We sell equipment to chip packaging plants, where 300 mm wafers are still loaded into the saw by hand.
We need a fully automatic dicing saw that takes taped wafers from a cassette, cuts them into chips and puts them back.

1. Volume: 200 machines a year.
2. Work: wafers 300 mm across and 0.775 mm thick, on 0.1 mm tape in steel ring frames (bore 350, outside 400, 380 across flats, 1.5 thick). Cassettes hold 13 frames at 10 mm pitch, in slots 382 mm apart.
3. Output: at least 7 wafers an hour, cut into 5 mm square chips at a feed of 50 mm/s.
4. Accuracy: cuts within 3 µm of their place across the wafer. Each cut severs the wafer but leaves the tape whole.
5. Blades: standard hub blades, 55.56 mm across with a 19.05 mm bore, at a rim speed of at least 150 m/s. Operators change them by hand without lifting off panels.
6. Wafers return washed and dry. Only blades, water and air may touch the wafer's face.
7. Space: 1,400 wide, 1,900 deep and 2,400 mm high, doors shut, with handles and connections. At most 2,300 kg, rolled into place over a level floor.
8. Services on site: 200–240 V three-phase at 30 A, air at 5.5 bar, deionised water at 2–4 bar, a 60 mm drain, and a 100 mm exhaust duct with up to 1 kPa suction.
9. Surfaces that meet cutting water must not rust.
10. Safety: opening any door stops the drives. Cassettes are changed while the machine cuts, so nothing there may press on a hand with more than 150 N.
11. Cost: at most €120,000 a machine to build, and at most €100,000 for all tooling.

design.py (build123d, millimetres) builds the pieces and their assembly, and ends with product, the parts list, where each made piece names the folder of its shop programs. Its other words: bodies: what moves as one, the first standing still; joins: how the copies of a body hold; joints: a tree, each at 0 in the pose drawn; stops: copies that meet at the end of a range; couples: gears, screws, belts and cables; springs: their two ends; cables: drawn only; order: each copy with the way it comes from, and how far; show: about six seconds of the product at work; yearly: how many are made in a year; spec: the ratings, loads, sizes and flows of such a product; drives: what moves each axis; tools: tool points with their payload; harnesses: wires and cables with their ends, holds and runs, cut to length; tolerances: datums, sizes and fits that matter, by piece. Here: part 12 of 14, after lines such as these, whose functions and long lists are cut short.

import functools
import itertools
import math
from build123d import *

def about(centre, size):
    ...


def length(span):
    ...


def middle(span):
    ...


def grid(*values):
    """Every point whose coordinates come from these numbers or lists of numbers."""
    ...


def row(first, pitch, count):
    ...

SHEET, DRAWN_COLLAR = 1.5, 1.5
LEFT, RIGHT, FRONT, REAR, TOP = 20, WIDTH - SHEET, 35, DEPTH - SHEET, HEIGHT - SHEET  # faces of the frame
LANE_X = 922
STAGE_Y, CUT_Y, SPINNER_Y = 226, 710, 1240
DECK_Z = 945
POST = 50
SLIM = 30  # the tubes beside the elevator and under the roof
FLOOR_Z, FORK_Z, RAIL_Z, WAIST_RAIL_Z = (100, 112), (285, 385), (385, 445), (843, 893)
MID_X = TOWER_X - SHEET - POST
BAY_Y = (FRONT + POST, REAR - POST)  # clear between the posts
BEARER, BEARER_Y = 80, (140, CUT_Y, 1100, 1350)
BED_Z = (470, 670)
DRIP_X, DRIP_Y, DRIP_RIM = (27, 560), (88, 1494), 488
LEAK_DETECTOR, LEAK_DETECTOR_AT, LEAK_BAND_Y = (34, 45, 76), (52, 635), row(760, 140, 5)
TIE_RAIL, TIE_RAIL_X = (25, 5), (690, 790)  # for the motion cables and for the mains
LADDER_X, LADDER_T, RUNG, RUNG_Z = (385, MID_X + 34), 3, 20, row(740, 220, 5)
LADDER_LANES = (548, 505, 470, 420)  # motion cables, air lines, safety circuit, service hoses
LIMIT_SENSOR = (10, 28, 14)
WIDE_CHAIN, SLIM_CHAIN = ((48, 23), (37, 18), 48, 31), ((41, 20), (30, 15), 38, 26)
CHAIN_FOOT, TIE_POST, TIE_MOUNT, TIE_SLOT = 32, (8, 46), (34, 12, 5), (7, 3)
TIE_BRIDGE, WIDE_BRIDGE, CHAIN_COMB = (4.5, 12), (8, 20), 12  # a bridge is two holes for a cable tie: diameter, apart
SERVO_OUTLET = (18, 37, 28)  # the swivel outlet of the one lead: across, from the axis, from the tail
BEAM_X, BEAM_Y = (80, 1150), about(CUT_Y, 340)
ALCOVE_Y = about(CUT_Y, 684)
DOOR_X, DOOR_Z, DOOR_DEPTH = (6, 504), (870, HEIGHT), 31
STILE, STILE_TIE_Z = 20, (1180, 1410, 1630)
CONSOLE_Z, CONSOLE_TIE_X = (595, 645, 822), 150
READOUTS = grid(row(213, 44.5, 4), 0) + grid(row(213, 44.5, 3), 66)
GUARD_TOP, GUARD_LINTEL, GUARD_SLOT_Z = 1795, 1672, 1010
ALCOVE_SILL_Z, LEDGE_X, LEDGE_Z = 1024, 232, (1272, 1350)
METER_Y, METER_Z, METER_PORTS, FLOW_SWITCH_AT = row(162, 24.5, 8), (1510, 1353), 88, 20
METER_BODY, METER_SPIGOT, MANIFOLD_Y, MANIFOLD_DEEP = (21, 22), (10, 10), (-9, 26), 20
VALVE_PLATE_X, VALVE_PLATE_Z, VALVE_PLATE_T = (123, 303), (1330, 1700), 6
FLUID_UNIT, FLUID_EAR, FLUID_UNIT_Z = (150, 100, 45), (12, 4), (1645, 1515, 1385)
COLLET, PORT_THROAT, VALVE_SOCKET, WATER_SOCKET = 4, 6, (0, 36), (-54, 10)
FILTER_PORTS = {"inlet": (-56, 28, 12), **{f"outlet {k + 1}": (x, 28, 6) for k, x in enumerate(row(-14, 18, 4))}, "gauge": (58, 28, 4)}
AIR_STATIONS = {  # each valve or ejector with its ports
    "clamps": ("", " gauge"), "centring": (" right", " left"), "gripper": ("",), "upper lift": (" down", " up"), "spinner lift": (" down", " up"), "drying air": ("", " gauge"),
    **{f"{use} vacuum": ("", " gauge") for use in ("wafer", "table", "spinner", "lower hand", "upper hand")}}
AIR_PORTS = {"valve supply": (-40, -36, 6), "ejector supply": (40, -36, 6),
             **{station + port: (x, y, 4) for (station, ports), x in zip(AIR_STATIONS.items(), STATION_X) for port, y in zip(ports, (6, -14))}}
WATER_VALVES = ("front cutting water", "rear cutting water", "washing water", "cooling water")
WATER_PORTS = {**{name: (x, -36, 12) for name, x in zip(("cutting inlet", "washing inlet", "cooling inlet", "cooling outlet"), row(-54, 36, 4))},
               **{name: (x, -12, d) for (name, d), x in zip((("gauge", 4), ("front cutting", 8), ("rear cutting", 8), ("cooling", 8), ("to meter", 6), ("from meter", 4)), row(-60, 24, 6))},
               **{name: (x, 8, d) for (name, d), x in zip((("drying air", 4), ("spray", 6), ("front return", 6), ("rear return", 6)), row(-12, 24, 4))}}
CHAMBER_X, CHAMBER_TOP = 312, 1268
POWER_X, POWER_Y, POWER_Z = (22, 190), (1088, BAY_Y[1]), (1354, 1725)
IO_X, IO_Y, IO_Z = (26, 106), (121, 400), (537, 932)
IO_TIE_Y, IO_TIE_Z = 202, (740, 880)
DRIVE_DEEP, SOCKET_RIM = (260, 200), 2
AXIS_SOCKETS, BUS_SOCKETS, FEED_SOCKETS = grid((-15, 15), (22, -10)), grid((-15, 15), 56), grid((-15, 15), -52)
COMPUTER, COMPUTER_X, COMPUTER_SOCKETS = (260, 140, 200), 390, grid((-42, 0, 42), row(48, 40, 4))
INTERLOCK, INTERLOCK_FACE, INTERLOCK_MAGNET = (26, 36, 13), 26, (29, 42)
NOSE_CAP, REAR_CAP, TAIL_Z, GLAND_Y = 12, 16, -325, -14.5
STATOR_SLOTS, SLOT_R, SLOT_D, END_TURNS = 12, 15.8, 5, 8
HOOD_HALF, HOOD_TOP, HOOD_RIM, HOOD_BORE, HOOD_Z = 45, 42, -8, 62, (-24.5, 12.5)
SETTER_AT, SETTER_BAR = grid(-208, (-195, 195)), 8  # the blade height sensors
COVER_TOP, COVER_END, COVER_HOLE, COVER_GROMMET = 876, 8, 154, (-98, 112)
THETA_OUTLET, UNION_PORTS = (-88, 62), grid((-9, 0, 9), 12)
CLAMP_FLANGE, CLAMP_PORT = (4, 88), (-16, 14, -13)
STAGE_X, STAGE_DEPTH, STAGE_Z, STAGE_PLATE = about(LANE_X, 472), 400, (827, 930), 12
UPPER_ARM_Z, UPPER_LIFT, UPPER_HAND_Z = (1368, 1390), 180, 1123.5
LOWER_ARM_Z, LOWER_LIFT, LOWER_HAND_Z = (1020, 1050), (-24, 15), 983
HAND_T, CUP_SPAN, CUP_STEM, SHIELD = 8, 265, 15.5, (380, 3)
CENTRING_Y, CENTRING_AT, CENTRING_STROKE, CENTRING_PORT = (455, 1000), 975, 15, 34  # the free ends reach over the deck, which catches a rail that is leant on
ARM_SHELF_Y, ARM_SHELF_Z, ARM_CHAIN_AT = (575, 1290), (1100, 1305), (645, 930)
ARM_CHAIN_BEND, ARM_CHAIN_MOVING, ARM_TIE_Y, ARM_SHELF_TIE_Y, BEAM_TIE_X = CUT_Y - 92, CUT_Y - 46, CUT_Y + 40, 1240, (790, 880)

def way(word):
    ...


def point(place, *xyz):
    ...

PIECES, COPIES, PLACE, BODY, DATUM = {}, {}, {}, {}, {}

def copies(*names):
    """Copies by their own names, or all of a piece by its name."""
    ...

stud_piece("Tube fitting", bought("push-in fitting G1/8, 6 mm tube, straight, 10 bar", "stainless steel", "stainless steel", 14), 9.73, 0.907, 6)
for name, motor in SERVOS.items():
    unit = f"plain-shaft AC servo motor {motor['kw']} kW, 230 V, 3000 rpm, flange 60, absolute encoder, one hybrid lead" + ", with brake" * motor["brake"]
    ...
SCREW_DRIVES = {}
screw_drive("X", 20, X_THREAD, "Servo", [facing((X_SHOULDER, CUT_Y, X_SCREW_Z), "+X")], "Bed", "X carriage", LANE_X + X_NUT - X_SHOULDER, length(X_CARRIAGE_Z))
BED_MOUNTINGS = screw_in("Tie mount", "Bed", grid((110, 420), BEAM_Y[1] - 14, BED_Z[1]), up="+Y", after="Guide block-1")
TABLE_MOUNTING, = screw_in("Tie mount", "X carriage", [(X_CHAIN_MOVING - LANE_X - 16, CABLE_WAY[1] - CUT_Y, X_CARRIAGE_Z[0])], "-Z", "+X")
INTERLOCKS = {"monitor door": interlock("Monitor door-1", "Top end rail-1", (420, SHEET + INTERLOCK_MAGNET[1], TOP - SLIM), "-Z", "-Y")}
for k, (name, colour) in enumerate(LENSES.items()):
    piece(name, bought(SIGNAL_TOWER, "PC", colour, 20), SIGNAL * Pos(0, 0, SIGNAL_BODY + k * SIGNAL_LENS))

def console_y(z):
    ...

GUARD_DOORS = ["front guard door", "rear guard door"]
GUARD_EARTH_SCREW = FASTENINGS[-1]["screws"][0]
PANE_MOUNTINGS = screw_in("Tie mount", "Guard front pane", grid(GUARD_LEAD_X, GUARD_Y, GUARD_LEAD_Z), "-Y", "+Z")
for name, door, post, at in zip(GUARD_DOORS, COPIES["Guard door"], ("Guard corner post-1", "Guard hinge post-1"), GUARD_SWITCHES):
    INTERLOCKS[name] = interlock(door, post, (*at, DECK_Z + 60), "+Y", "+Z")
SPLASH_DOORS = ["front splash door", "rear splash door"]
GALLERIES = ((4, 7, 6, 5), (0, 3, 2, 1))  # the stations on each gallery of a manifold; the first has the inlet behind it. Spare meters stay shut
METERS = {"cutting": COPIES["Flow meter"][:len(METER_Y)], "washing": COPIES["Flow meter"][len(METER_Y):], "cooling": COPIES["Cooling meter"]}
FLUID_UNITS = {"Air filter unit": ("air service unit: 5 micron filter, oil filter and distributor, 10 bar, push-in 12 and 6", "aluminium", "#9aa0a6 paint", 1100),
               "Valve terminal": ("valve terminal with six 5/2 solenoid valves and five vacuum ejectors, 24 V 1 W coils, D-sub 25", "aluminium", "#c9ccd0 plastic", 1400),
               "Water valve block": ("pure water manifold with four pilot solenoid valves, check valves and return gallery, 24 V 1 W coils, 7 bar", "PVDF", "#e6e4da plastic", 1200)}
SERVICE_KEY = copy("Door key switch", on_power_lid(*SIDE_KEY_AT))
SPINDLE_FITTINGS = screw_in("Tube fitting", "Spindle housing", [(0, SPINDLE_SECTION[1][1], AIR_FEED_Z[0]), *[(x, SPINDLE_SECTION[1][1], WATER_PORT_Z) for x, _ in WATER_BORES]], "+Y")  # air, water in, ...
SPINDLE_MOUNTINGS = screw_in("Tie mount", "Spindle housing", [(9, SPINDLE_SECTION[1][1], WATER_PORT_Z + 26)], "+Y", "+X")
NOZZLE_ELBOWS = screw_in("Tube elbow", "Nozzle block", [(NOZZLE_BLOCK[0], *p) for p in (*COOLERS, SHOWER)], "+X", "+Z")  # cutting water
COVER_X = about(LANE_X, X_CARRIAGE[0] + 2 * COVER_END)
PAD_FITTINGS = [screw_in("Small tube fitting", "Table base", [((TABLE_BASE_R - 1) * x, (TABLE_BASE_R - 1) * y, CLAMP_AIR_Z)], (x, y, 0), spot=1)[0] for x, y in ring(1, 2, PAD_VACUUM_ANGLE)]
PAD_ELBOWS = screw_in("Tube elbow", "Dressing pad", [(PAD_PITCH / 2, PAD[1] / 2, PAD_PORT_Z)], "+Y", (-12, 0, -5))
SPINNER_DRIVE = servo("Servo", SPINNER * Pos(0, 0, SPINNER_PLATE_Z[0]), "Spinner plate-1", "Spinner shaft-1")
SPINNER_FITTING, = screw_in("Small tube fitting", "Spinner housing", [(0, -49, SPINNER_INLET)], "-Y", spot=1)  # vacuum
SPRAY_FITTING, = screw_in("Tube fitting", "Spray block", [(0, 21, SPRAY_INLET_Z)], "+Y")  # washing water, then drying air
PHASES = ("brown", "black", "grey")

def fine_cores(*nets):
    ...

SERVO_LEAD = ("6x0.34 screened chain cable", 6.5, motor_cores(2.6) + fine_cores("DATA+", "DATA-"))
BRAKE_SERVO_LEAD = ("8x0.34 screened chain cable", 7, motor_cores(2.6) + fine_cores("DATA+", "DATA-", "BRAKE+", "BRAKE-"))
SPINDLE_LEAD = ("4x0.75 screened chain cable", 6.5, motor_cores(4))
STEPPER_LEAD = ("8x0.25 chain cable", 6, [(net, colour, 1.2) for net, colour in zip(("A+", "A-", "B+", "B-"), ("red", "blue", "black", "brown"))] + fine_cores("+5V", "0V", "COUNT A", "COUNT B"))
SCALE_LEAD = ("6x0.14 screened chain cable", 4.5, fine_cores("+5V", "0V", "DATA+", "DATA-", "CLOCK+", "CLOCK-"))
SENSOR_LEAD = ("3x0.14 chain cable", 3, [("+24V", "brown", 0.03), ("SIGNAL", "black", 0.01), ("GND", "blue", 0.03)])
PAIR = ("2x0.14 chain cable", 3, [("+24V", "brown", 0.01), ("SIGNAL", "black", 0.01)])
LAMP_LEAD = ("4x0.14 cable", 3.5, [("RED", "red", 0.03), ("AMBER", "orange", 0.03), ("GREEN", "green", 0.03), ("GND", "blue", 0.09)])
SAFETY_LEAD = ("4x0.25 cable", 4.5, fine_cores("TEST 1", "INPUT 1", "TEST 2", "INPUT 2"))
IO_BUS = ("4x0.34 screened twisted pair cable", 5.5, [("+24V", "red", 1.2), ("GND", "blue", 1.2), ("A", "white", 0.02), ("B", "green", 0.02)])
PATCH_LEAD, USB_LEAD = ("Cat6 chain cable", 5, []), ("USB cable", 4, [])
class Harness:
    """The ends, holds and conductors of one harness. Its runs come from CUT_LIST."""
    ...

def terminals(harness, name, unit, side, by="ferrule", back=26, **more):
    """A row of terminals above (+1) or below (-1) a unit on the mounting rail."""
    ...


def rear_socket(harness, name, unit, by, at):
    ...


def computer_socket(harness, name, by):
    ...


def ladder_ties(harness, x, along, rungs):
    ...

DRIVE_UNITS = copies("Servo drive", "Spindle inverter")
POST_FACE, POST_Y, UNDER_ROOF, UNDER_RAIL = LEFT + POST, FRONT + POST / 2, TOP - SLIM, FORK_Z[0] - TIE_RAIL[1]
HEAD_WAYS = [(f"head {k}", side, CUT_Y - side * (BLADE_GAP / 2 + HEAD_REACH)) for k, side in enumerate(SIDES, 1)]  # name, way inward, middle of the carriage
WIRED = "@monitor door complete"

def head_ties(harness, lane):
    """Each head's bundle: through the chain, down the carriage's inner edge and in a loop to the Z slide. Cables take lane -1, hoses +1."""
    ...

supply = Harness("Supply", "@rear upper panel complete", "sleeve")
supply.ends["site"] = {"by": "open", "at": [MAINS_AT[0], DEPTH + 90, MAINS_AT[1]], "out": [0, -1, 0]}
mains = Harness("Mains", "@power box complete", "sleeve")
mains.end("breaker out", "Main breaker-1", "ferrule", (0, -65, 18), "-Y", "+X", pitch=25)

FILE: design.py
for pin, (holder, colour) in enumerate(zip(COPIES["Fuse holder"], PHASES), 1):
    fuse = mains.end(f"fuse {pin}", holder, "spade 4.8", (0, 0, -36), "-Z", "+Y", pitch=8)
    mains.wire(f"F{pin}", "contactor in", pin, fuse, 1, "2.5 mm2", colour, 1.2)
    mains.wire(f"C{pin}", fuse, 2, "supply in", pin, "0.75 mm2", colour, 1.2)
    mains.wire(f"C{pin}", "supply in", pin, "lamp", pin, "0.75 mm2", colour, 0.01)
mains.wire("PE", terminals(mains, "earth top", "Earth block", 1, back=22), 1, "supply in", 3, "1.5 mm2", "green-yellow")
mains.wire("PE", "earth top", 2, mains.end("lid earth", "Lid earth stud-1", "ring M5", (0, 0, 4), "+X", "+Z"), 1, "2.5 mm2", "green-yellow")
terminals(mains, "supply out", "Power supply", -1, pitch=10)
terminals(mains, "stop relay", "Safety controller", -1, back=16, pitch=8)
for pin, (net, colour) in enumerate((("+24V", "red"), ("GND", "blue")), 1):
    mains.wire(net, "supply out", pin, computer_socket(mains, "computer supply", "Mega-Fit 2x3"), pin, "1.5 mm2", colour, 8)
for pin, net in enumerate(("ENABLE FEED", "ENABLE"), 1):  # the second safety relay stops the steppers and the valves that move something
    mains.wire(net, "stop relay", pin, "computer supply", pin + 2, "1.5 mm2", "violet", 3)
mains.hold("over rail", (110, 1190, 1625), "-Y")
mains.hold("under rail", (125, 1370, 1400), "+Y")
mains.hold("box floor", (88, 1450, POWER_Z[0] + 6), "-Z")
mains.tie("post", "Rear left post-1", "-Y", "-Z", *grid(LEFT + 30, BAY_Y[1], (1240, 980, 700)))
mains.tie("end rail", "Rear end rail-1", "+Z", "+X", *grid((200, 460), REAR - POST / 2, RAIL_Z[1]))
mains.tie("bearer", "Bearer-4", "+Y", "-Z", (760, BEARER_Y[3] + BEARER / 2, middle(RAIL_Z)))
mains.tie("rail", "Tie rail-2", "-Z", "-Y", *grid(TIE_RAIL_X[1], (1310, 1080, 860, 560), UNDER_RAIL))

# Motors, encoders, sensors and data
motion = Harness("Motion", WIRED)
AXIS_MOTORS = {"x axis": "-Z", "theta": None, "elevator": "-Z", "y1 axis": "-X", "z1 axis": "-Z", "z2 axis": "-Z", "y2 axis": "-Z", "lower arm": "-X", "upper arm": "-X", "spinner": "+X"}  # the way each outlet is swivelled
for (axis, out), (unit, at) in zip(AXIS_MOTORS.items(), itertools.product(COPIES["Servo drive"], AXIS_SOCKETS)):
    motor = SCREW_DRIVES.get(axis, SPINNER_DRIVE)
    if out:
        motion.end(f"{axis} motor", motor["motor"][0], "lead", Vector(0, SERVO_OUTLET[1], SERVO_OUTLET[2] - motor["long"]) + way(out) * SERVO_OUTLET[0] / 2, out)
    else:
        motion.end("theta motor", "Theta motor case-1", "M17 6", (*THETA_OUTLET, 20), "-Z")
    motion.cable(BRAKE_SERVO_LEAD if motor["brake"] else SERVO_LEAD, rear_socket(motion, f"{axis} drive", unit, "Mini-Fit 2x4", at), f"{axis} motor")
bus = computer_socket(motion, "drive bus", "RJ45")
for k, unit in enumerate(DRIVE_UNITS, 1):
    motion.cable(PATCH_LEAD, bus, rear_socket(motion, f"bus {k} in", unit, "RJ45", BUS_SOCKETS[1]))
    if k < len(DRIVE_UNITS):
        bus = rear_socket(motion, f"bus {k} on", unit, "RJ45", BUS_SOCKETS[0])
for name, pins in (("head sensors", 12), ("table sensors", 6), ("front sensors", 7), ("stepper port", 10)):
    computer_socket(motion, name, f"Micro-Fit 2x{pins}")
for k, (head, side, _) in enumerate(HEAD_WAYS, 1):
    motion.cable(SPINDLE_LEAD, rear_socket(motion, f"inverter {k}", f"Spindle inverter-{k}", "Mini-Fit 2x2", AXIS_SOCKETS[0]), motion.end(f"spindle {k}", f"Spindle coil-{k}", "solder", (0, GLAND_Y, -END_TURNS), "-Z", "+X", pitch=2.5, after=f"Spindle coil-{k}"))
    motion.hold(f"gland {k}", point(PLACE[f"Lead gland-{k}"], 0, 0, 10), (0, side, 0), by=f"Lead gland-{k}")
    motion.cable(PAIR, "head sensors", motion.end(f"brush {k}", f"Earth brush-{k}", "lead", (0, 0, 10), "+Z"), [f"CONTACT {k}", "GND"])
    motion.cable(SENSOR_LEAD, "head sensors", motion.end(f"breakage {k}", f"Breakage detector-{k}", "lead", (0, HOOD_TOP + 22, 0), "+Y"))
    motion.cable(SCALE_LEAD, computer_socket(motion, f"scale port {k}", "D-sub 9"), motion.end(f"interface {k}", f"Scale interface-{k}", "D-sub 15", (0, 42, 20), "+Y", "+Z"))
    motion.cable(SCALE_LEAD, motion.end(f"scale tail {k}", f"Scale interface-{k}", "lead", (0, -36, 16), "-Y"), motion.end(f"scale head {k}", f"Scale head-{k}", "lead", (-28 * side, -2, 11), (-side, 0, 0)))
LIMITS = (("table", "+Y"), ("table", "-Y"), ("front", "-X"), ("head", "-X"), ("head", "+Y"), ("head", "+Y"), ("front", "-Y"), ("front", "-Y"))
for k, (group, out) in enumerate(LIMITS, 1):
    motion.cable(SENSOR_LEAD, f"{group} sensors", motion.end(f"limit {k}", f"Limit sensor-{k}", "lead", way(out) * LIMIT_SENSOR["XY".index(out[1])] / 2 + (0, 0, LIMIT_SENSOR[2] / 2), out))
for k, sensor in enumerate(COPIES["Blade height sensor"], 1):
    motion.cable(SENSOR_LEAD, "table sensors", motion.end(f"blade height {k}", sensor, "M5 3", (8, 0, 5), "+X", after=sensor))
motion.cable(SENSOR_LEAD, "stepper port", motion.end("frame sensor", "Beam sensor-1", "lead", (-15.5, 0, 5), "-X"))
motion.cable(SENSOR_LEAD, "front sensors", motion.end("cassette sensor", "Cassette sensor-1", "M12 3", (0, 0, -STAGE_PLATE), "-Z"))
motion.cable(PAIR, "front sensors", motion.end("door key", "Door key switch-1", "lead", (-7, 0, -18), "-X"))
motion.cable(LAMP_LEAD, "head sensors", motion.end("signal tower", "Signal tower-1", "M8 4", (0, 0, -14), "-Z"))
motion.cable(STEPPER_LEAD, "stepper port", motion.end("spray motor", "Spray motor case-1", "lead", (0, 0, -40), "-Z"))
motion.cable(STEPPER_LEAD, "stepper port", motion.end("lift motor", "Lift actuator-1", "lead", (16, 45, 70), "+Y"))
motion.cable(PATCH_LEAD, computer_socket(motion, "camera port", "RJ45"), motion.end("camera", "Microscope-1", "lead", (-16, 0, 90), "-X"))
motion.cable(USB_LEAD, computer_socket(motion, "monitor port", "USB-C"), motion.end("monitor", "Monitor-1", "USB-C", (-120, -135, -14), "-Y", "+X"))
motion.cable(USB_LEAD, computer_socket(motion, "reader port", "USB-A"), motion.end("reader", "Lead bush-1", "lead", (0, 0, -10), "-Z"))
motion.cable(IO_BUS, computer_socket(motion, "io port", "pluggable 3.81 4"), motion.end("strip in", "Terminal strip-1", "ferrule", (18, -42, 15), "+X", "+Y", pitch=8.4))
motion.tie("front rail", "Tie rail-1", "-Z", "-Y", *grid(TIE_RAIL_X[0], (850, 620, 400, 170), UNDER_RAIL))
motion.tie("rail", "Tie rail-1", "-Z", "+Y", *grid(TIE_RAIL_X[0], (900, 1150, 1290), UNDER_RAIL))
motion.hold("riser", (640, 1420, 390), "+Z")
motion.hold("under bed", (630, 860, 400), "+Z")
motion.tie("rear post", "Rear mid post-1", "-Y", "+Z", (MID_X + POST / 2, BAY_Y[1], 580))
ladder_ties(motion, LADDER_LANES[0], "+Z", RUNG_Z)
motion.tie("top rail", "Mid top rail-1", "-Z", "-Y", *grid(MID_X + 15, (1330, 1140, 960), UNDER_ROOF))
head_ties(motion, -1)
motion.hold("bed", (650, 930, 590), "+Z")
for k, mount in enumerate(BED_MOUNTINGS, 1):
    motion.tie(f"bed {k}", mount, "+Z", "-X", point(PLACE[mount], 0, 0, TIE_MOUNT[2]))
motion.hold("bed clip", (850, BEAM_Y[1] - 12, BED_Z[1] + 2), "+X", by="glue", on="Bed-1")
motion.chain("table", "X drag chain-1", SLIM_CHAIN, -7, TABLE_MOUNTING)
motion.hold("grommet", point(PLACE["Cover grommet-1"], 0, 0, -1), "+Z", by="Cover grommet-1")
for k, y in enumerate((CUT_Y + 60, CUT_Y - 80), 1):  # dabs of sealant
    motion.hold(f"sensor bar {k}", (LANE_X - length(COVER_X) / 2 - 8, y, COVER_TOP + SETTER_BAR / 2), "-Y", by="glue", on="Sensor bar-1")
motion.tie("shelf", "Arm chain shelf-1", "+Z", "-Y", (ARM_CHAIN_AT[0] - 7, ARM_SHELF_TIE_Y, ARM_SHELF_Z[0]))
motion.chain("arm", "Arm drag chain-1", SLIM_CHAIN, -7, "Tie post-5")
motion.tie("beam", "Lower arm beam-1", "+Z", "+X", (800, CUT_Y, LOWER_ARM_Z[1]))
motion.tie("gripper beam", "Gripper beam-1", "+X", "-Y", (LANE_X + 15, CUT_Y - 80, middle(LOWER_ARM_Z)))
motion.tie("bearer", "Bearer-4", "-Z", "+X", (950, BEARER_Y[3], RAIL_Z[0]))
for name, side in (("spinner loop", -1), ("spray riser", 1)):
    motion.tie(name, "Bearer-4", (0, side, 0), "+Z", (1105, BEARER_Y[3] + side * BEARER / 2, RAIL_Z[1] - 15))

motion.tie("stage loop", "Bearer-1", "+Z", "+X", (800, BEARER_Y[0] + 20, RAIL_Z[1]))
motion.tie("end rail", "Front end rail-1", "-Y", "+Z", (MID_X - 10, FRONT, middle(RAIL_Z)))
motion.tie("mid post", "Front mid post-1", "-X", "+Z", *grid(MID_X, POST_Y, (540, 880, 1120, 1360)))
motion.tie("column", "Front mid post-1", "+X", "+Z", (MID_X + POST, POST_Y + 10, 490))
motion.tie("sill", "Front end rail-1", "+Z", "-X", *grid((440, 160), POST_Y, RAIL_Z[1]))
motion.tie("left post", "Front left post-1", "+X", "+Z", *grid(POST_FACE, POST_Y - 10, (560, 830)))
motion.tie("hinge", "Front left post-1", "-Y", "+Z", (LEFT + 35, FRONT, 960))
motion.tie("stile", "Hinge stile-1", "+X", "+Z", *grid(DOOR_X[0] + SHEET + STILE, DOOR_DEPTH - 2.5, STILE_TIE_Z))

# The fans take their 24 V from the units that they cool
fans = Harness("Fans", "@computer rack complete", "twisted")
for k, (unit, at, out) in enumerate((("Servo drive-2", (0, 68, DRIVE_DEEP[0]), "+Z"), ("Spindle inverter-1", (0, 68, DRIVE_DEEP[1]), "+Z"), ("Computer-1", (-COMPUTER[0] / 2, 0, 170), "-X")), 1):
    header, fan = fans.end(f"header {k}", unit, "JST XH 2", at, out, "+Y"), fans.end(f"fan {k}", f"Rack fan-{k}", "lead", (0, 0, 38), "+Z", "+X")
    for pin, (net, colour) in enumerate((("+24V", "red"), ("GND", "black")), 1):
        fans.wire(net, header, pin, fan, pin, "AWG24", colour, 0.25)

# The I/O boards with their valves, lamps and switches
signals = Harness("Signals", WIRED)
signals.cable(IO_BUS, signals.end("strip out", "Terminal strip-1", "ferrule", (-11.5, -42, 22), "+Z", "+Y", pitch=8.4), signals.socket(1, 1))
for board in (1, 2):
    signals.cable(IO_BUS, signals.socket(board, 2), signals.socket(board + 1, 1))
signals.end("air valves", "Valve terminal-1", "D-sub 25", (*VALVE_SOCKET, FLUID_UNIT[2]), "+Z", "+X")
signals.end("water valves", "Water valve block-1", "Micro-Fit 2x4", (*WATER_SOCKET, FLUID_UNIT[2]), "+Z", "+X")

LOADS = [*grid("air valves", row(1, 2, len(AIR_STATIONS))), *grid("water valves", row(1, 2, len(WATER_VALVES))), None,
         *[(signals.end(f"lamp {k}", lamp, "lead", (0, 0, -30), "-Z", "+X"), 1) for k, lamp in enumerate(COPIES["Green lamp"], 1)]]
for (board, output), load in zip(grid((1, 2, 3), row(1, 1, 8)), LOADS):
    if load:
        signals.wire("+24VF", signals.socket(board, output + 2), 1, *load, "AWG24", "red", 0.05)
        signals.wire(f"OUT{output}", signals.socket(board, output + 2), 2, load[0], load[1] + 1, "AWG24", "orange", 0.05)
for k, (switch, (board, line)) in enumerate(zip(COPIES["Pressure switch"], grid(2, row(1, 1, len(READOUTS))) + grid(1, (1, 2))), 1):
    signals.cable(SENSOR_LEAD, signals.socket(board, line + 10), signals.end(f"pressure {k}", switch, "lead", (0, -12, -26), "-Z"), ["+24VF", f"IN{line}", "GND"])
for k, meter in enumerate(COPIES["Cooling meter"], 1):
    signals.cable(PAIR, signals.socket(1, k + 12), signals.end(f"flow {k}", meter, "lead", (0, FLOW_SWITCH_AT, -8), "-Z"), ["+24VF", f"IN{k + 2}"])
for line, name in enumerate(("key on", "key start"), 1):
    signals.cable(PAIR, signals.socket(3, line + 10), signals.end(name, "Power key switch-1", "lead", (10 * line - 15, 0, -42), "-Z"), ["+24VF", f"IN{line}"])
signals.cable(SENSOR_LEAD, signals.socket(3, 13), signals.end("leak", "Leak detector-1", "lead", (-8, -LEAK_DETECTOR[1] / 2, 30), "-Y"), ["+24VF", "IN3", "GND"])
signals.hold("tray", (DRIP_X[0] + SHEET + 2, 500, DRIP_RIM - 10), "+Y", by="glue", on="Drip tray-1")
signals.tie("box", "IO box-1", "-X", "+Z", *grid(IO_X[1] - SHEET, IO_TIE_Y, IO_TIE_Z))
signals.hold("window", (IO_X[1] - 10, 165, 675), "+X")
signals.tie("console", "Gauge console-1", "+Y", "+X", (CONSOLE_TIE_X, console_y(CONSOLE_Z[1]) + SHEET, CONSOLE_Z[0] + 18))
for k, z in enumerate((940, 1015), 1):
    signals.hold(f"duct {k}", (42, BAY_Y[0] + 14, z), "+Z")
signals.tie("post", "Front left post-1", "+X", "+Z", *grid(POST_FACE, POST_Y + 10, (1150, 1300)))

# Water in the drip tray bridges the two cores of this band, and the water valves shut
leak_band = Harness("Leak band", "Leak detector-1")
BAND_X, BAND_Z = DRIP_X[0] + 10, RAIL_Z[1] + SHEET + 2
leak_band.ends["probe tip"] = {"by": "open", "at": [BAND_X, LEAK_BAND_Y[-1] + 100, BAND_Z], "out": [0, -1, 0]}
leak_band.cable(("2x0.14 white sensing cable", 3, fine_cores("SENSE", "RETURN")), leak_band.end("detector", "Leak detector-1", "lead", (-8, LEAK_DETECTOR[1] / 2, 12), "+Y"), "probe tip")
for k, y in enumerate(LEAK_BAND_Y, 1):
    leak_band.hold(f"tape {k}", (BAND_X, y, BAND_Z), "+Y", by="tape", on="Drip tray-1")

guard_earth = Harness("Guard earth", "@roof complete")
guard_earth.end("cleat", GUARD_EARTH_SCREW, "ring M4", (0, 0, 0), "+X", "+Z", after="@roof complete")
guard_earth.end("pane", PANE_MOUNTINGS[1], "ring M4", (0, 0, TIE_MOUNT[2]), "-X", "+Z")
guard_earth.wire("PE", "cleat", 1, "pane", 1, "1.5 mm2", "black")
for k, x in enumerate(row(750, 135, 3), 1):
    guard_earth.hold(f"top {k}", (x, 610 - 25 * k, GUARD_TOP + 2), (5, -1, 0), by="glue", on="Guard top pane-1")
guard_earth.tie("mount", PANE_MOUNTINGS[0], "-Y", "-Z", point(PLACE[PANE_MOUNTINGS[0]], 0, 0, TIE_MOUNT[2]))

# Stop buttons and door switches open the contactor of the drives through the safety controller
safety = Harness("Safety", WIRED)
for k, button in enumerate(COPIES["Stop button body"], 1):
    safety.end(f"stop {k}", button, "lead", (0, 7.5, -24), "+Y")
for name, switch in INTERLOCKS.items():
    safety.end(name, switch, "M8 4" if name in GUARD_DOORS else "lead", (0, INTERLOCK_FACE - INTERLOCK[1], INTERLOCK[2] / 2), "-Y")
safety.end("service key", SERVICE_KEY, "lead", (0, 0, -22), "-Z")
for k, pair in enumerate((("stop 2", "service key"), ("stop 1", "monitor door"), SPLASH_DOORS, GUARD_DOORS), 1):
    for name in pair:
        safety.cable(SAFETY_LEAD, terminals(safety, f"inputs {k}", "Safety controller", 1, "pluggable 3.81 8", 6 + 18 * k, keyed="coding pins"), name)
terminals(safety, "supply", "Power supply", -1, back=50, pitch=10)
terminals(safety, "controller", "Safety controller", -1, "pluggable 3.81 6", 40)
terminals(safety, "coil", "Contactor", -1, back=56, pitch=9)
for pin, (net, colour, other) in enumerate((("+24V", "red", ("supply", 1)), ("GND", "blue", ("supply", 2)), ("COIL", "violet", ("coil", 1)), ("GND", "blue", ("coil", 2)),
                                            ("MIRROR TEST", "white", ("coil", 3)), ("MIRROR INPUT", "grey", ("coil", 4))), 1):
    safety.wire(net, "controller", pin, *other, "0.75 mm2", colour, 0.3)
safety.hold("box", (110, 1280, 1660), "+Y")
safety.hold("box top", (88, 1425, POWER_Z[1] - 10), "+Z")
safety.tie("left rail", "Left top rail-1", "+X", "-Y", *grid(POST_FACE, (1320, 1140, 830, 520, 220), UNDER_ROOF + SLIM / 2))
safety.hold("ledge", (250, ALCOVE_Y[1] + 20, LEDGE_Z[1] + 40), "-Z")
for k, y in enumerate(about(CUT_Y, 320)[::-1], 1):  # self-adhesive clips
    safety.hold(f"chamber {k}", (LEDGE_X + 50, y, CHAMBER_TOP + 2.5), "-Y", by="glue", on="Chamber roof-1")
safety.tie("front rail", "Top end rail-1", "-Z", "+X", *grid((170, 350), FRONT + 15, UNDER_ROOF))
safety.tie("mid post", "Front mid post-1", "-X", "-Z", (MID_X, FRONT + 15, 1650))
safety.tie("rear rail", "Top end rail-2", "-Y", "+X", *grid((190, 380), BAY_Y[1], UNDER_ROOF + SLIM / 2))
ladder_ties(safety, LADDER_LANES[2], "-Z", RUNG_Z[1:])
safety.tie("waist", "Rear waist rail-1", "-Y", "+X", *grid((720, 1080), REAR - SLIM, WAIST_RAIL_Z[1] - 12))
safety.tie("right rail", "Right waist rail-1", "+Z", "-Y", *grid(RIGHT - SLIM / 2, (1400, 1100, 600), WAIST_RAIL_Z[1]))


def unit_port(harness, unit, name):
    ports = {"filter": FILTER_PORTS, "air": AIR_PORTS, "water": WATER_PORTS}
    return harness.port(f"{unit} {name}", dict(zip(ports, copies(*FLUID_UNITS)))[unit], (*ports[unit][name][:2], FLUID_UNIT[2] + COLLET))


def meter_port(harness, use, station):
    return harness.port(f"{use} {station + 1} out", METERS[use][station], (0, METER_PORTS / 2, -16), "-Z")


def regulator_port(harness, k, side):
    return harness.port(f"regulator {k} {'out' if side > 0 else 'in'}", f"Air regulator-{k}", (0, 5 * side, -42), "-Z")


def gauge_port(harness, k):
    return harness.port(f"gauge {k}", f"Pressure switch-{k}", (0, 0, -36), "-Z")


# Air and water from the inlets to the units behind the meter panel, and between these
services = Harness("Services", WIRED, bridge=WIDE_BRIDGE)
for k, port in enumerate((("filter", "inlet"), *grid("water", list(WATER_PORTS)[:4])), 1):
    services.tube(12, services.port(f"inlet {k}", f"Inlet union-{k}", (0, 0, -24), "-Z"), unit_port(services, *port))
for k in (1, 2, 3, 4):
    services.tube(6, unit_port(services, "filter", f"outlet {k}"), regulator_port(services, k, -1))
for k, name in ((3, "valve supply"), (4, "ejector supply")):
    services.tube(6, regulator_port(services, k, 1), unit_port(services, "air", name))
for k, unit in enumerate(("filter", "water"), len(READOUTS) + 1):
    services.tube(4, unit_port(services, unit, "gauge"), gauge_port(services, k))
for name, (manifold, (inlet, *_)) in zip(("front cutting", "rear cutting", "cooling", "to meter"), itertools.product(COPIES["Meter manifold"], GALLERIES)):
    services.tube(WATER_PORTS[name][2], unit_port(services, "water", name), services.port(f"gallery {name}", manifold, (METER_Y[0] - METER_Y[inlet], 0, -MANIFOLD_DEEP), "-Z"))
services.tube(4, unit_port(services, "water", "from meter"), meter_port(services, "washing", 0))
services.tube(4, unit_port(services, "air", "drying air"), unit_port(services, "water", "drying air"))
ladder_ties(services, LADDER_LANES[3], "+Z", RUNG_Z[1:])
services.tie("rear rail", "Top end rail-2", "-Z", "-X", (230, BAY_Y[1] + 20, UNDER_ROOF))
services.tie("left rail", "Left top rail-1", "-Z", "-Y", *grid(POST_FACE - 20, (1280, 1000, 700, 420), UNDER_ROOF))

# Bearing air, cooling water and cutting water of the two heads
head_hoses = Harness("Head hoses", WIRED)
for k, ((head, side, _), (_, *outlets), name) in enumerate(zip(HEAD_WAYS, GALLERIES, ("front return", "rear return"))):
    sources = regulator_port(head_hoses, k + 1, 1), meter_port(head_hoses, "cooling", 1 - k), unit_port(head_hoses, "water", name)
    for source, use, fitting in zip(sources, ("air", "cooling", "return"), SPINDLE_FITTINGS[3 * k:]):
        head_hoses.tube(6, source, head_hoses.port(f"{head} {use}", fitting, (0, 0, 19)))
    for station, use, elbow in zip(outlets, ("cooler 1", "cooler 2", "shower"), NOZZLE_ELBOWS[3 * k:]):
        head_hoses.tube(4, meter_port(head_hoses, "cutting", station), head_hoses.port(f"{head} {use}", elbow, (0, 17, 8.5), "+Y"))
    head_hoses.tie(f"{head} spindle", SPINDLE_MOUNTINGS[k], "+Z", (0, side, 0), point(PLACE[SPINDLE_MOUNTINGS[k]], 0, 0, TIE_MOUNT[2]))
head_hoses.tie("post", "Front left post-1", "+X", "+Z", (POST_FACE, POST_Y + 10, 1670))
head_hoses.tie("front rail", "Top end rail-1", "-Z", "+X", *grid((200, 380), BAY_Y[0] - 15, UNDER_ROOF))
head_hoses.tie("top rail", "Mid top rail-1", "-Z", "+Y", *grid(MID_X + 15, (240, 460), UNDER_ROOF))
head_ties(head_hoses, 1)

# Air and vacuum of the chuck table, the arms and the spinner, the washing water, and the lines to the gauges
air = Harness("Air lines", WIRED)
USERS = {**{name: ("Union body-1", (x, 30, z), "+Y") for name, (x, z) in zip(("wafer vacuum", "table vacuum", "clamps"), UNION_PORTS)},
         **{f"centring {side}": (slide, (CENTRING_PORT, 0, -12), "-Z") for side, slide in zip(("right", "left"), COPIES["Centring slide"])},
         **{f"{arm} hand vacuum": (manifold, (0, 0, 20)) for arm, manifold in zip(("lower", "upper"), COPIES["Hand manifold"])},
         "gripper": ("Gripper-1", (-40, 43, 20), "+Y"), "spinner vacuum": (SPINNER_FITTING, (0, 0, 15)),
         "upper lift down": ("Lift cylinder-1", (36, 0, -14), "+X"), "upper lift up": ("Lift cylinder-1", (36, 0, -190), "+X"),
         "spinner lift down": ("Spinner cylinder-1", (-38, 0, 132), "-X"), "spinner lift up": ("Spinner cylinder-1", (-38, 0, 12), "-X")}
for name, port in USERS.items():
    air.tube(4, unit_port(air, "air", name), air.port(name, *port, **({"after": port[0]} if port[0] == "Union body-1" else {})))
air.tube(6, unit_port(air, "water", "spray"), air.port("spray", SPRAY_FITTING, (0, 0, 19)))
for k, name in enumerate([name for name in AIR_PORTS if name.endswith("gauge")], 1):
    air.tube(4, unit_port(air, "air", name), gauge_port(air, k))
air.hold("valves", (middle(VALVE_PLATE_X), 220, 1640), "+Z")
air.tie("front rail", "Top end rail-1", "+Y", "+X", (380, BAY_Y[0], UNDER_ROOF + SLIM / 2))
air.tie("top rail", "Mid top rail-1", "-X", "+Y", *grid(MID_X, row(250, 265, 5), UNDER_ROOF + SLIM / 2))
ladder_ties(air, LADDER_LANES[1], "-Z", RUNG_Z)
for k, (arm, z) in enumerate(zip(("lower", "upper"), ARM_SHELF_Z), 1):
    air.tie(f"{arm} shelf", f"Arm chain shelf-{k}", "+Z", "-Y", (ARM_CHAIN_AT[0] + 7, ARM_SHELF_TIE_Y, z))
    air.chain(arm, f"Arm drag chain-{k}", SLIM_CHAIN, 7, f"Tie post-{k + 4}")
air.tie("lower beam", "Lower arm beam-1", "+Z", "+X", (810, CUT_Y + 9, LOWER_ARM_Z[1]))
air.tie("upper beam", "Upper arm beam-1", "+Y", "+X", *grid(BEAM_TIE_X, CUT_Y + 40, middle(UPPER_ARM_Z)))
air.tie("waist", "Rear waist rail-1", "-Y", "+X", *grid((700, 950), REAR - SLIM, WAIST_RAIL_Z[0] + 12))
air.tie("right rail", "Right waist rail-1", "-Z", "-Y", *grid(RIGHT - SLIM / 2, (1400, 1080), WAIST_RAIL_Z[0]))
for k in (4, 3):
    air.tie(f"bearer {k}", f"Bearer-{k}", "+Z", "-Y", (690, BEARER_Y[k - 1], RAIL_Z[1]))
air.hold("deck clip", (665, SPINNER_Y, DECK_Z - SHEET - 2.5), "-Y", by="glue", on="Deck-1")
air.chain("table", "X drag chain-1", SLIM_CHAIN, 7, TABLE_MOUNTING)
air.tie("post", "Front left post-1", "+X", "-Z", *grid(POST_FACE, POST_Y + 2, (1390, 1080, 900, 720)))
air.tie("console", "Gauge console-1", "+Y", "+X", (CONSOLE_TIE_X, console_y(CONSOLE_Z[1]) + SHEET, CONSOLE_Z[0] + 32))

clamp_tubes = Harness("Clamp tubes", "@chuck table")
for k, actuator in enumerate(COPIES["Clamp actuator"], 1):
    clamp_tubes.tube(4, clamp_tubes.port(f"table {k}", f"Small tube fitting-{k}", (0, 0, 15), after=f"Small tube fitting-{k}"), clamp_tubes.port(f"clamp {k}", actuator, CLAMP_PORT, "-X"))
for k, (fitting, elbow) in enumerate(zip(PAD_FITTINGS, PAD_ELBOWS), 1):
    clamp_tubes.tube(4, clamp_tubes.port(f"pad vacuum {k}", fitting, (0, 0, 15), after=fitting), clamp_tubes.port(f"pad {k}", elbow, (0, 17, 8.5), "+Y"))

cup_tubes = Harness("Cup tubes", "@upper hand")
for hand, manifold, cups in zip(("lower", "upper"), COPIES["Hand manifold"], ("Long suction cup", "Suction cup")):
    for k, (cup, out) in enumerate(zip(COPIES[cups], ("-Y", "-X", "+X", "+Y")), 1):
        cup_tubes.tube(4, cup_tubes.port(f"{hand} barb {k}", manifold, way(out) * 13 + (0, 0, 8.5), out), cup_tubes.port(f"{hand} cup {k}", cup, (0, 0, -HAND_T - 7), "-Z"))

HARNESSES = [supply, mains, motion, fans, signals, leak_band, guard_earth, safety, services, head_hoses, air, clamp_tubes, cup_tubes]

# Each run: from, its free length, the points that the fitter leads it by, to
CUT_LIST = {
    "Supply": [
        ("site", 83, "gland"), ("gland", 42, "jacket"), ("jacket", 442, (95, 1460, 1343), (84, 1444, 1404), (114, 1421, 1603), (140, 1407, 1639), "breaker in"),
        ("jacket", 500, (110, 1440, 1285), (89, 1424, 1378), (80, 1390, 1500), (100, 1350, 1570), "earth in"),
    ],
    "Mains": [
        ("drive breaker out", 75, "contactor in"), ("contactor in", 108, "over rail"), ("earth top", 184, "over rail"), ("over rail", 119, "fuse 1"), ("over rail", 101, "fuse 2"),
        ("over rail", 98, "supply in"), ("over rail", 94, (101, 1174, 1649), "lamp"), ("supply out", 253, "under rail"), ("contactor out", 156, "under rail"),
        ("drive breaker in", 107, "under rail"), ("earth out", 87, "under rail"), ("under rail", 108, "box floor"), ("breaker out", 168, "box floor"), ("box floor", 134, "post 1"),
        ("post 1", 262, (48, 1481, 1106), "post 2"), ("post 2", 280, "post 3"), ("post 3", 333, (82, 1495, 515), (123, 1513, 477), "end rail 1"), ("end rail 1", 260, "end rail 2"),
        ("end rail 2", 379, (549, 1498, 500), (622, 1459, 508), "bearer"), ("bearer", 210, (758, 1382, 300), (770, 1356, 273), "rail 1"), ("rail 1", 230, "rail 2"),
        ("rail 2", 220, "rail 3"), ("rail 3", 300, "rail 4"), ("rail 4", 477, (672, 469, 272), "primary"), ("rail 4", 447, (678, 500, 272), "secondary"), ("box floor", 187, "frame earth"),
        ("rail 1", 283, (771, 1291, 252), (675, 1336, 196), "feed 5 in"), ("feed 5 on", 85, "feed 4 in"), ("feed 4 on", 85, "feed 3 in"), ("feed 3 on", 85, "feed 2 in"),
        ("feed 2 on", 85, "feed 1 in"), ("rail 2", 483, (780, 1059, 275), (773, 1050, 283), (761, 1033, 312), (730, 977, 466), (700, 920, 622), "bed earth"),
        ("rail 3", 302, "computer supply"), ("stop relay", 220, "under rail"), ("earth top", 230, "lid earth"),
    ],
    "Motion": [
        ("drive bus", 201, "bus 1 in"), ("bus 1 on", 96, "bus 2 in"), ("bus 2 on", 96, "bus 3 in"), ("bus 3 on", 96, "bus 4 in"), ("bus 4 on", 96, "bus 5 in"),
        ("monitor port", 222, "front rail 2"), ("reader port", 201, "front rail 2"), ("io port", 209, "front rail 2"), ("front sensors", 202, "front rail 2"),
        ("front rail 1", 231, "front rail 2"), ("front rail 2", 220, "front rail 3"), ("front rail 3", 230, "front rail 4"),
        ("front rail 4", 279, (664, 107, 274), (624, 65, 299), (578, 35, 351), "end rail"), ("end rail", 131, (557, 33, 455), "mid post 1"), ("mid post 1", 340, "mid post 2"),
        ("mid post 2", 240, "mid post 3"), ("mid post 3", 240, "mid post 4"), ("mid post 4", 141, "y1 axis motor"),
        ("front rail 3", 191, (677, 345, 274), (659, 306, 288), "elevator motor"),
        ("front rail 3", 332, (703, 368, 278), (714, 346, 294), (740, 272, 364), (766, 197, 434), (777, 177, 446), "stage loop"), ("stage loop", 463, (957, 189, 597), "cassette sensor"),
        ("front rail 4", 296, (674, 115, 275), (669, 103, 282), (664, 94, 294), (633, 91, 428), (628, 87, 445), "column"), ("column", 104, "limit 7"), ("column", 323, "limit 8"),
        ("mid post 2", 98, "reader"), ("mid post 3", 175, (472, 86, 1161), (462, 95, 1164), (457, 107, 1169), "limit 3"),
        ("end rail", 153, (552, 30, 438), (546, 34, 449), (525, 46, 461), "sill 1"), ("sill 1", 280, "sill 2"), ("sill 2", 152, "left post 1"), ("left post 1", 270, "left post 2"),
        ("left post 2", 137, (73, 32, 896), "hinge"), ("hinge", 248, (93, 20, 1074), "stile 1"), ("stile 1", 230, "stile 2"), ("stile 2", 220, "stile 3"),
        ("stile 3", 164, (63, 20, 1732), "door key"), ("stile 1", 137, "monitor"),
        ("left post 1", 288, (111, 87, 617), (117, 143, 657), (112, 149, 673), (105, 149, 689), (92, 122, 740), "strip in"), ("camera port", 226, "rail 1"),
        ("stepper port", 227, "rail 1"), ("scale port 1", 214, "rail 1"), ("scale port 2", 192, "rail 1"), ("head sensors", 199, "rail 1"), ("rail 1", 251, "rail 2"),
        ("rail 2", 140, "rail 3"), ("rail 3", 217, (673, 1342, 266), (656, 1377, 285), "riser"), ("riser", 210, "rear post"), ("rear post", 167, "rung 1"), ("rung 1", 220, "rung 2"),
        ("rung 2", 220, "rung 3"), ("rung 3", 220, "rung 4"), ("rung 4", 220, "rung 5"), ("rung 5", 228, "top rail 1"), ("rung 5", 220, "signal tower"), ("top rail 1", 190, "top rail 2"),
        ("top rail 2", 180, "top rail 3"), ("elevator drive", 192, "front rail 1"), ("y1 axis drive", 197, "front rail 1"), ("x axis drive", 226, "under bed"),
        ("theta drive", 248, "under bed"), ("table sensors", 218, "under bed"), ("under bed", 292, (602, 772, 524), (626, 767, 590), (643, 767, 611), "table foot"),
        ("table foot", 563, "table post"), ("table post", 197, (996, 767, 699), (885, 770, 688), (853, 771, 700), "theta motor"),
        ("table post", 334, (996, 767, 699), (855, 780, 706), (849, 783, 720), "grommet"), ("grommet", 130, (800, 859, 889), "blade height 2"),
        ("grommet", 78, (799, 804, 890), (790, 792, 887), "sensor bar 1"), ("sensor bar 1", 140, "sensor bar 2"), ("sensor bar 2", 140, "blade height 1"), ("under bed", 207, "bed"),
        ("bed", 294, (628, 920, 649), (586, 903, 680), "bed 2"), ("bed 2", 310, "bed 1"), ("bed 1", 265, (59, 769, 678), (89, 705, 677), (113, 684, 677), "x axis motor"),
        ("bed 2", 252, "limit 1"), ("bed", 276, (681, 940, 619), (749, 950, 640), (757, 946, 644), (762, 938, 647), (771, 892, 664), (800, 879, 672), "bed clip"),
        ("bed clip", 159, "limit 2"), ("z1 axis drive", 176, "rail 2"), ("z2 axis drive", 180, "rail 2"), ("y2 axis drive", 191, "rail 2"), ("lower arm drive", 195, "rail 2"),
        ("upper arm drive", 204, "rail 3"), ("spinner drive", 207, "rail 3"), ("inverter 1", 256, "riser"), ("inverter 2", 189, "riser"), ("rail 3", 319, (802, 1359, 326), "bearer"),
        ("bearer", 194, (1061, 1387, 377), (1088, 1394, 393), "spray riser"), ("spray riser", 218, "spray motor"), ("bearer", 195, (1059, 1314, 376), (1087, 1306, 392), "spinner loop"),
        ("spinner loop", 339, (1093, 1291, 583), "spinner motor"), ("rung 2", 326, (601, 1397, 1071), (626, 1322, 1101), (634, 1287, 1106), "shelf"), ("shelf", 285, "arm foot"),
        ("arm foot", 589, "arm post"), ("arm post", 136, (667, 795, 1153), "lift motor"), ("arm post", 280, (669, 790, 1139), (702, 797, 1086), (727, 767, 1061), "beam"),
        ("beam", 185, (918, 673, 1058), (937, 658, 1051), "gripper beam"), ("gripper beam", 146, (976, 576, 986), (986, 550, 981), "frame sensor"),
        ("rung 3", 150, (570, 1466, 1254), "lower arm motor"), ("rung 3", 265, (494, 1440, 1307), "y2 axis motor"),
        ("rung 3", 258, (515, 1456, 1202), (462, 1401, 1183), (453, 1332, 1170), "limit 4"), ("rung 4", 142, (571, 1467, 1467), "upper arm motor"),
        ("top rail 3", 515, (458, 689, 1663), "head 1 foot"), ("top rail 3", 429, (500, 774, 1707), (445, 808, 1664), "head 2 foot"), ("head 1 foot", 487, "head 1 post"),
        ("head 1 post", 297, (422, 342, 1738), (412, 374, 1748), (389, 390, 1764), (362, 384, 1779), (343, 357, 1782), (347, 303, 1754), "z1 axis motor"),
        ("head 1 post", 277, (400, 373, 1674), "interface 1"), ("head 1 post", 299, (422, 342, 1737), (369, 389, 1668), "head 1 carriage"),
        ("head 1 carriage", 302, (351, 419, 1368), (339, 404, 1336), "head 1 slide 1"), ("head 1 slide 1", 91, "head 1 slide 2"),
        ("head 1 slide 2", 375, (336, 307, 1132), (354, 301, 1118), (397, 267, 1106), (413, 242, 1103), (424, 212, 1098), (431, 150, 1075), (426, 114, 1022), (422, 121, 996), (421, 131, 987), "gland 1"),
        ("head 1 slide 2", 291, (341, 304, 1139), (358, 293, 1131), (390, 259, 1121), (404, 234, 1109), (416, 154, 1040), "brush 1"), ("head 1 slide 2", 266, "breakage 1"),
        ("gland 1", 48, "spindle 1"), ("scale tail 1", 230, (378, 357, 1325), (417, 354, 1293), (434, 344, 1285), (451, 327, 1282), "scale head 1"), ("head 2 foot", 487, "head 2 post"),
        ("head 2 post", 348, (422, 1078, 1738), (404, 1048, 1748), (373, 1040, 1765), (345, 1060, 1779), (331, 1096, 1783), (346, 1175, 1757), "z2 axis motor"),
        ("head 2 post", 277, (400, 1047, 1674), "interface 2"), ("head 2 post", 299, (422, 1078, 1737), (369, 1031, 1669), "head 2 carriage"),
        ("head 2 carriage", 301, (351, 1004, 1369), "head 2 slide 1"), ("head 2 slide 1", 91, "head 2 slide 2"),
        ("head 2 slide 2", 376, (336, 1114, 1132), (354, 1119, 1118), (397, 1153, 1105), (414, 1178, 1103), (425, 1209, 1097), (432, 1271, 1074), (426, 1306, 1022), (422, 1299, 996), (421, 1289, 987), "gland 2"),
        ("head 2 slide 2", 291, (341, 1117, 1139), (359, 1127, 1131), (391, 1161, 1120), (405, 1186, 1108), (416, 1265, 1040), "brush 2"), ("head 2 slide 2", 267, "breakage 2"),
        ("gland 2", 48, "spindle 2"), ("scale tail 2", 230, (378, 1063, 1325), (417, 1066, 1293), (434, 1076, 1285), (451, 1093, 1282), "scale head 2"),
        ("head 1 post", 383, (407, 348, 1717), (391, 339, 1693), (339, 261, 1595), (338, 216, 1548), "limit 5"),
        ("head 2 post", 383, (407, 1072, 1717), (391, 1081, 1693), (339, 1159, 1595), (338, 1204, 1548), "limit 6"), ("head 1 slide 2", 283, (339, 331, 1122), (367, 371, 1112), "camera"),
    ],
    "Fans": [
        ("header 1", 215, "fan 1"), ("header 2", 275, "fan 2"), ("header 3", 195, "fan 3"),
    ],
    "Leak band": [("detector", 110, "tape 1"), ("tape 1", 140, "tape 2"), ("tape 2", 140, "tape 3"), ("tape 3", 140, "tape 4"), ("tape 4", 140, "tape 5"), ("tape 5", 100, "probe tip")],
    "Guard earth": [
        ("cleat", 120, "top 1"), ("top 1", 145, "top 2"), ("top 2", 145, "top 3"), ("top 3", 140, (1100, 500, 1812), "mount"), ("mount", 240, (1105, 480, 1722), (1046, 480, 1640), "pane"),
    ],
    "Signals": [
        ("board 3 J13", 245, (50, 345, 560), (15, 398, 550), (30, 450, 505), "tray"), ("tray", 120, "leak"),
        ("strip out", 272, (23, 207, 785), (8, 264, 815), (28, 320, 846), "board 1 J1"), ("board 1 J2", 208, (38, 337, 837), (23, 342, 793), (38, 347, 747), "board 2 J1"),
        ("board 2 J2", 159, (47, 337, 705), (35, 342, 673), (46, 347, 641), "board 3 J1"), ("board 2 J3", 61, "box 1"), ("board 2 J4", 70, "box 1"), ("board 2 J5", 79, "box 1"),
        ("board 2 J6", 88, "box 1"), ("board 2 J7", 97, (77, 238, 719), "box 1"), ("board 2 J8", 107, (76, 246, 719), "box 1"), ("board 2 J9", 116, (75, 253, 719), "box 1"),
        ("box 1", 141, "box 2"), ("board 1 J3", 59, "box 2"), ("board 1 J4", 68, "box 2"), ("board 1 J5", 77, "box 2"), ("board 1 J6", 87, "box 2"),
        ("board 1 J7", 96, (77, 238, 859), "box 2"), ("board 1 J8", 106, (77, 240, 859), "box 2"), ("board 1 J9", 115, (78, 242, 858), "box 2"),
        ("board 1 J10", 132, (70, 256, 854), "box 2"), ("board 1 J11", 192, (69, 310, 820), "box 2"), ("board 1 J12", 181, (69, 301, 820), "box 2"),
        ("board 1 J13", 171, (70, 293, 821), "box 2"), ("board 1 J14", 166, (66, 278, 821), "box 2"), ("box 2", 144, "duct 1"), ("duct 1", 75, "duct 2"),
        ("duct 2", 153, (49, 100, 1086), (71, 90, 1116), (76, 81, 1127), "post 1"), ("post 1", 150, "post 2"), ("post 2", 367, "air valves"), ("post 2", 279, "water valves"),
        ("post 2", 269, "flow 1"), ("post 2", 293, "flow 2"), ("post 1", 266, "pressure 8"), ("post 1", 259, (78, 127, 1168), (80, 261, 1146), "pressure 9"),
        ("board 2 J11", 215, (62, 305, 667), (62, 303, 667), (62, 301, 667), "window"), ("board 2 J12", 204, (62, 295, 667), "window"), ("board 2 J13", 193, (63, 283, 667), "window"),
        ("board 2 J14", 186, (63, 274, 667), "window"), ("board 2 J15", 170, (63, 265, 667), "window"), ("board 2 J16", 158, (64, 255, 667), "window"),
        ("board 2 J17", 147, (64, 246, 667), "window"), ("board 3 J3", 111, (66, 211, 641), "window"), ("board 3 J4", 119, (66, 217, 642), "window"),
        ("board 3 J11", 245, (62, 308, 592), (62, 306, 593), (62, 304, 594), "window"), ("board 3 J12", 235, (62, 299, 592), (62, 298, 593), (62, 296, 594), "window"),
        ("window", 173, (123, 133, 660), (125, 57, 624), "console"), ("console", 92, (193, 60, 625), "pressure 1"), ("console", 132, (226, 66, 626), "pressure 2"),
        ("console", 170, "pressure 3"), ("console", 213, "pressure 4"), ("console", 149, (200, 86, 659), "pressure 5"), ("console", 170, (227, 88, 664), "pressure 6"),
        ("console", 202, (268, 93, 673), "pressure 7"), ("window", 98, "lamp 1"), ("window", 117, "lamp 2"), ("window", 110, "key on"), ("window", 116, "key start"),
    ],
    "Safety": [
        ("supply", 76, "controller"), ("controller", 77, "coil"), ("inputs 1", 192, (87, 1172, 1643), (66, 1157, 1659), "stop 2"), ("inputs 1", 153, (110, 1197, 1613), "service key"),
        ("inputs 2", 155, "box"), ("inputs 3", 158, "box"), ("inputs 4", 164, "box"), ("box", 170, "box top"), ("box top", 136, "left rail 1"), ("left rail 1", 180, "left rail 2"),
        ("left rail 2", 310, "left rail 3"), ("left rail 3", 310, "left rail 4"), ("left rail 4", 300, "left rail 5"), ("left rail 5", 207, (116, 100, 1764), "front rail 1"),
        ("front rail 1", 180, "front rail 2"), ("front rail 2", 252, "mid post"), ("mid post", 96, "stop 1"), ("front rail 2", 104, (400, 85, 1755), "monitor door"),
        ("left rail 2", 461, (92, 1096, 1754), (116, 1077, 1706), (189, 1072, 1551), "ledge"), ("ledge", 285, (277, 1063, 1326), (292, 1039, 1299), "chamber 1"),
        ("ledge", 125, (286, 1063, 1328), "rear splash door"), ("chamber 1", 320, "chamber 2"), ("chamber 2", 189, "front splash door"), ("box top", 153, "rear rail 1"),
        ("rear rail 1", 190, "rear rail 2"), ("rear rail 2", 197, "rung 4"), ("rung 4", 220, "rung 3"), ("rung 3", 220, "rung 2"), ("rung 2", 220, "rung 1"),
        ("rung 1", 278, (561, 1487, 905), (611, 1490, 895), "waist 1"), ("waist 1", 360, "waist 2"), ("waist 2", 164, (1145, 1471, 893), "right rail 1"),
        ("right rail 1", 300, "right rail 2"), ("right rail 2", 500, "right rail 3"), ("right rail 3", 120, (1182, 538, 917), (1182, 526, 932), "front guard door"),
        ("right rail 2", 114, (1182, 1043, 918), (1182, 1031, 934), "rear guard door"),
    ],
    "Services": [
        ("inlet 1", 444, (296, 1452, 690), "rung 1"), ("inlet 2", 418, (339, 1453, 695), "rung 1"), ("inlet 3", 402, (380, 1455, 695), "rung 1"),
        ("inlet 4", 397, (420, 1455, 693), "rung 1"), ("inlet 5", 402, (460, 1455, 695), "rung 1"), ("rung 1", 220, "rung 2"), ("rung 2", 220, "rung 3"), ("rung 3", 220, "rung 4"),
        ("rung 4", 256, "rear rail"), ("rear rail", 322, "left rail 1"), ("left rail 1", 280, "left rail 2"), ("left rail 2", 300, "left rail 3"), ("left rail 3", 280, "left rail 4"),
        ("left rail 4", 275, (57, 330, 1746), (83, 280, 1728), (127, 266, 1695), "filter inlet"), ("left rail 4", 519, (67, 327, 1689), (109, 259, 1534), "water cutting inlet"),
        ("left rail 4", 530, (73, 326, 1687), (129, 258, 1532), "water washing inlet"),
        ("left rail 4", 572, (59, 357, 1732), (79, 307, 1688), (143, 235, 1544), (201, 232, 1417), (221, 260, 1372), "water cooling inlet"),
        ("left rail 4", 559, (85, 324, 1687), (170, 257, 1529), "water cooling outlet"), ("filter outlet 1", 516, "regulator 1 in"), ("filter outlet 2", 602, "regulator 2 in"),
        ("filter outlet 3", 508, "regulator 3 in"), ("filter outlet 4", 596, "regulator 4 in"), ("regulator 3 out", 295, "air valve supply"),
        ("regulator 4 out", 406, "air ejector supply"), ("filter gauge", 504, "gauge 8"), ("water gauge", 270, (148, 283, 1345), (138, 279, 1299), (111, 297, 1192), "gauge 9"),
        ("water front cutting", 195, "gallery front cutting"), ("water rear cutting", 270, "gallery rear cutting"), ("water cooling", 225, "gallery cooling"),
        ("water to meter", 295, "gallery to meter"), ("water from meter", 286, "washing 1 out"), ("air drying air", 157, "water drying air"),
    ],
    "Head hoses": [
        ("regulator 1 out", 458, "post"), ("regulator 2 out", 544, "post"), ("cooling 1 out", 389, "post"), ("cooling 2 out", 406, "post"), ("water front return", 420, "post"),
        ("water rear return", 431, "post"), ("cutting 2 out", 183, "post"), ("cutting 3 out", 202, "post"), ("cutting 4 out", 222, "post"), ("cutting 6 out", 265, "post"),
        ("cutting 7 out", 288, "post"), ("cutting 8 out", 311, "post"), ("post", 161, "front rail 1"), ("front rail 1", 180, "front rail 2"),
        ("front rail 2", 287, (451, 84, 1753), (507, 118, 1752), "top rail 1"), ("top rail 1", 220, "top rail 2"), ("top rail 2", 414, (509, 645, 1707), "head 1 foot"),
        ("top rail 2", 504, "head 2 foot"), ("head 1 foot", 487, "head 1 post"), ("head 1 post", 323, (439, 342, 1737), (407, 391, 1718), (374, 413, 1676), "head 1 carriage"),
        ("head 1 carriage", 298, (351, 428, 1368), "head 1 slide 1"), ("head 1 slide 1", 91, "head 1 slide 2"), ("head 1 slide 2", 146, "head 1 air"),
        ("head 1 slide 2", 183, "head 1 cooling"), ("head 1 slide 2", 156, "head 1 return"), ("head 1 slide 2", 187, "head 1 spindle"),
        ("head 1 spindle", 214, (458, 503, 1083), (475, 515, 1058), "head 1 cooler 1"), ("head 1 spindle", 217, (460, 505, 1082), (479, 522, 1056), "head 1 cooler 2"),
        ("head 1 spindle", 206, (458, 502, 1083), "head 1 shower"), ("head 2 foot", 487, "head 2 post"),
        ("head 2 post", 323, (439, 1078, 1737), (407, 1029, 1718), (374, 1007, 1676), "head 2 carriage"), ("head 2 carriage", 298, (351, 992, 1368), "head 2 slide 1"),
        ("head 2 slide 1", 91, "head 2 slide 2"), ("head 2 slide 2", 146, "head 2 air"), ("head 2 slide 2", 156, "head 2 cooling"), ("head 2 slide 2", 183, "head 2 return"),
        ("head 2 slide 2", 196, "head 2 spindle"), ("head 2 spindle", 210, (460, 916, 1082), (477, 898, 1058), "head 2 cooler 1"),
        ("head 2 spindle", 206, (457, 920, 1083), (476, 907, 1058), "head 2 cooler 2"), ("head 2 spindle", 199, (459, 917, 1082), "head 2 shower"),
    ],
    "Air lines": [
        ("air wafer vacuum", 160, "valves"), ("air table vacuum", 161, "valves"), ("air clamps", 177, (177, 254, 1559), "valves"), ("air centring right", 169, "valves"),
        ("air centring left", 184, "valves"), ("air lower hand vacuum", 169, "valves"), ("air upper hand vacuum", 174, "valves"), ("air gripper", 165, "valves"),
        ("air spinner vacuum", 165, "valves"), ("air upper lift down", 161, "valves"), ("air upper lift up", 178, "valves"), ("air spinner lift down", 160, "valves"),
        ("air spinner lift up", 176, "valves"), ("water spray", 279, "valves"), ("valves", 274, "front rail"), ("front rail", 251, "top rail 1"), ("top rail 1", 265, "top rail 2"),
        ("top rail 2", 265, "top rail 3"), ("top rail 3", 265, "top rail 4"), ("top rail 4", 265, "top rail 5"), ("top rail 5", 262, "rung 5"), ("rung 5", 220, "rung 4"),
        ("rung 4", 220, "rung 3"), ("rung 3", 220, "rung 2"), ("rung 2", 220, "rung 1"), ("rung 1", 387, "bearer 4"), ("bearer 4", 250, "bearer 3"),
        ("bearer 3", 481, (668, 995, 453), (639, 890, 456), (629, 854, 463), (620, 827, 477), (613, 780, 540), (633, 778, 596), (647, 779, 613), "table foot"),
        ("table foot", 563, "table post"), ("table post", 145, (957, 783, 702), (933, 781, 714), "wafer vacuum"), ("table post", 143, (956, 783, 703), (933, 782, 714), "table vacuum"),
        ("table post", 144, (996, 781, 699), (957, 784, 701), (944, 784, 706), (933, 782, 714), "clamps"), ("bearer 4", 225, "spinner lift down"), ("bearer 4", 169, "spinner lift up"),
        ("bearer 3", 472, (784, 1001, 622), "spinner vacuum"), ("rung 2", 238, (577, 1486, 890), "waist 1"), ("waist 1", 250, "waist 2"), ("waist 2", 270, "right rail 1"),
        ("right rail 1", 320, "right rail 2"), ("right rail 2", 161, (1168, 1045, 842), (1159, 1023, 856), "centring right"),
        ("waist 2", 198, (997, 1498, 817), (1025, 1463, 752), "spray"), ("rung 2", 317, (561, 1439, 929), (594, 1404, 931), "deck clip"), ("deck clip", 282, "centring left"),
        ("rung 4", 323, (596, 1405, 1339), "upper shelf"), ("upper shelf", 285, "upper foot"), ("upper foot", 589, "upper post"),
        ("upper post", 153, (655, 759, 1390), (693, 774, 1384), "upper beam 1"), ("upper beam 1", 90, "upper beam 2"),
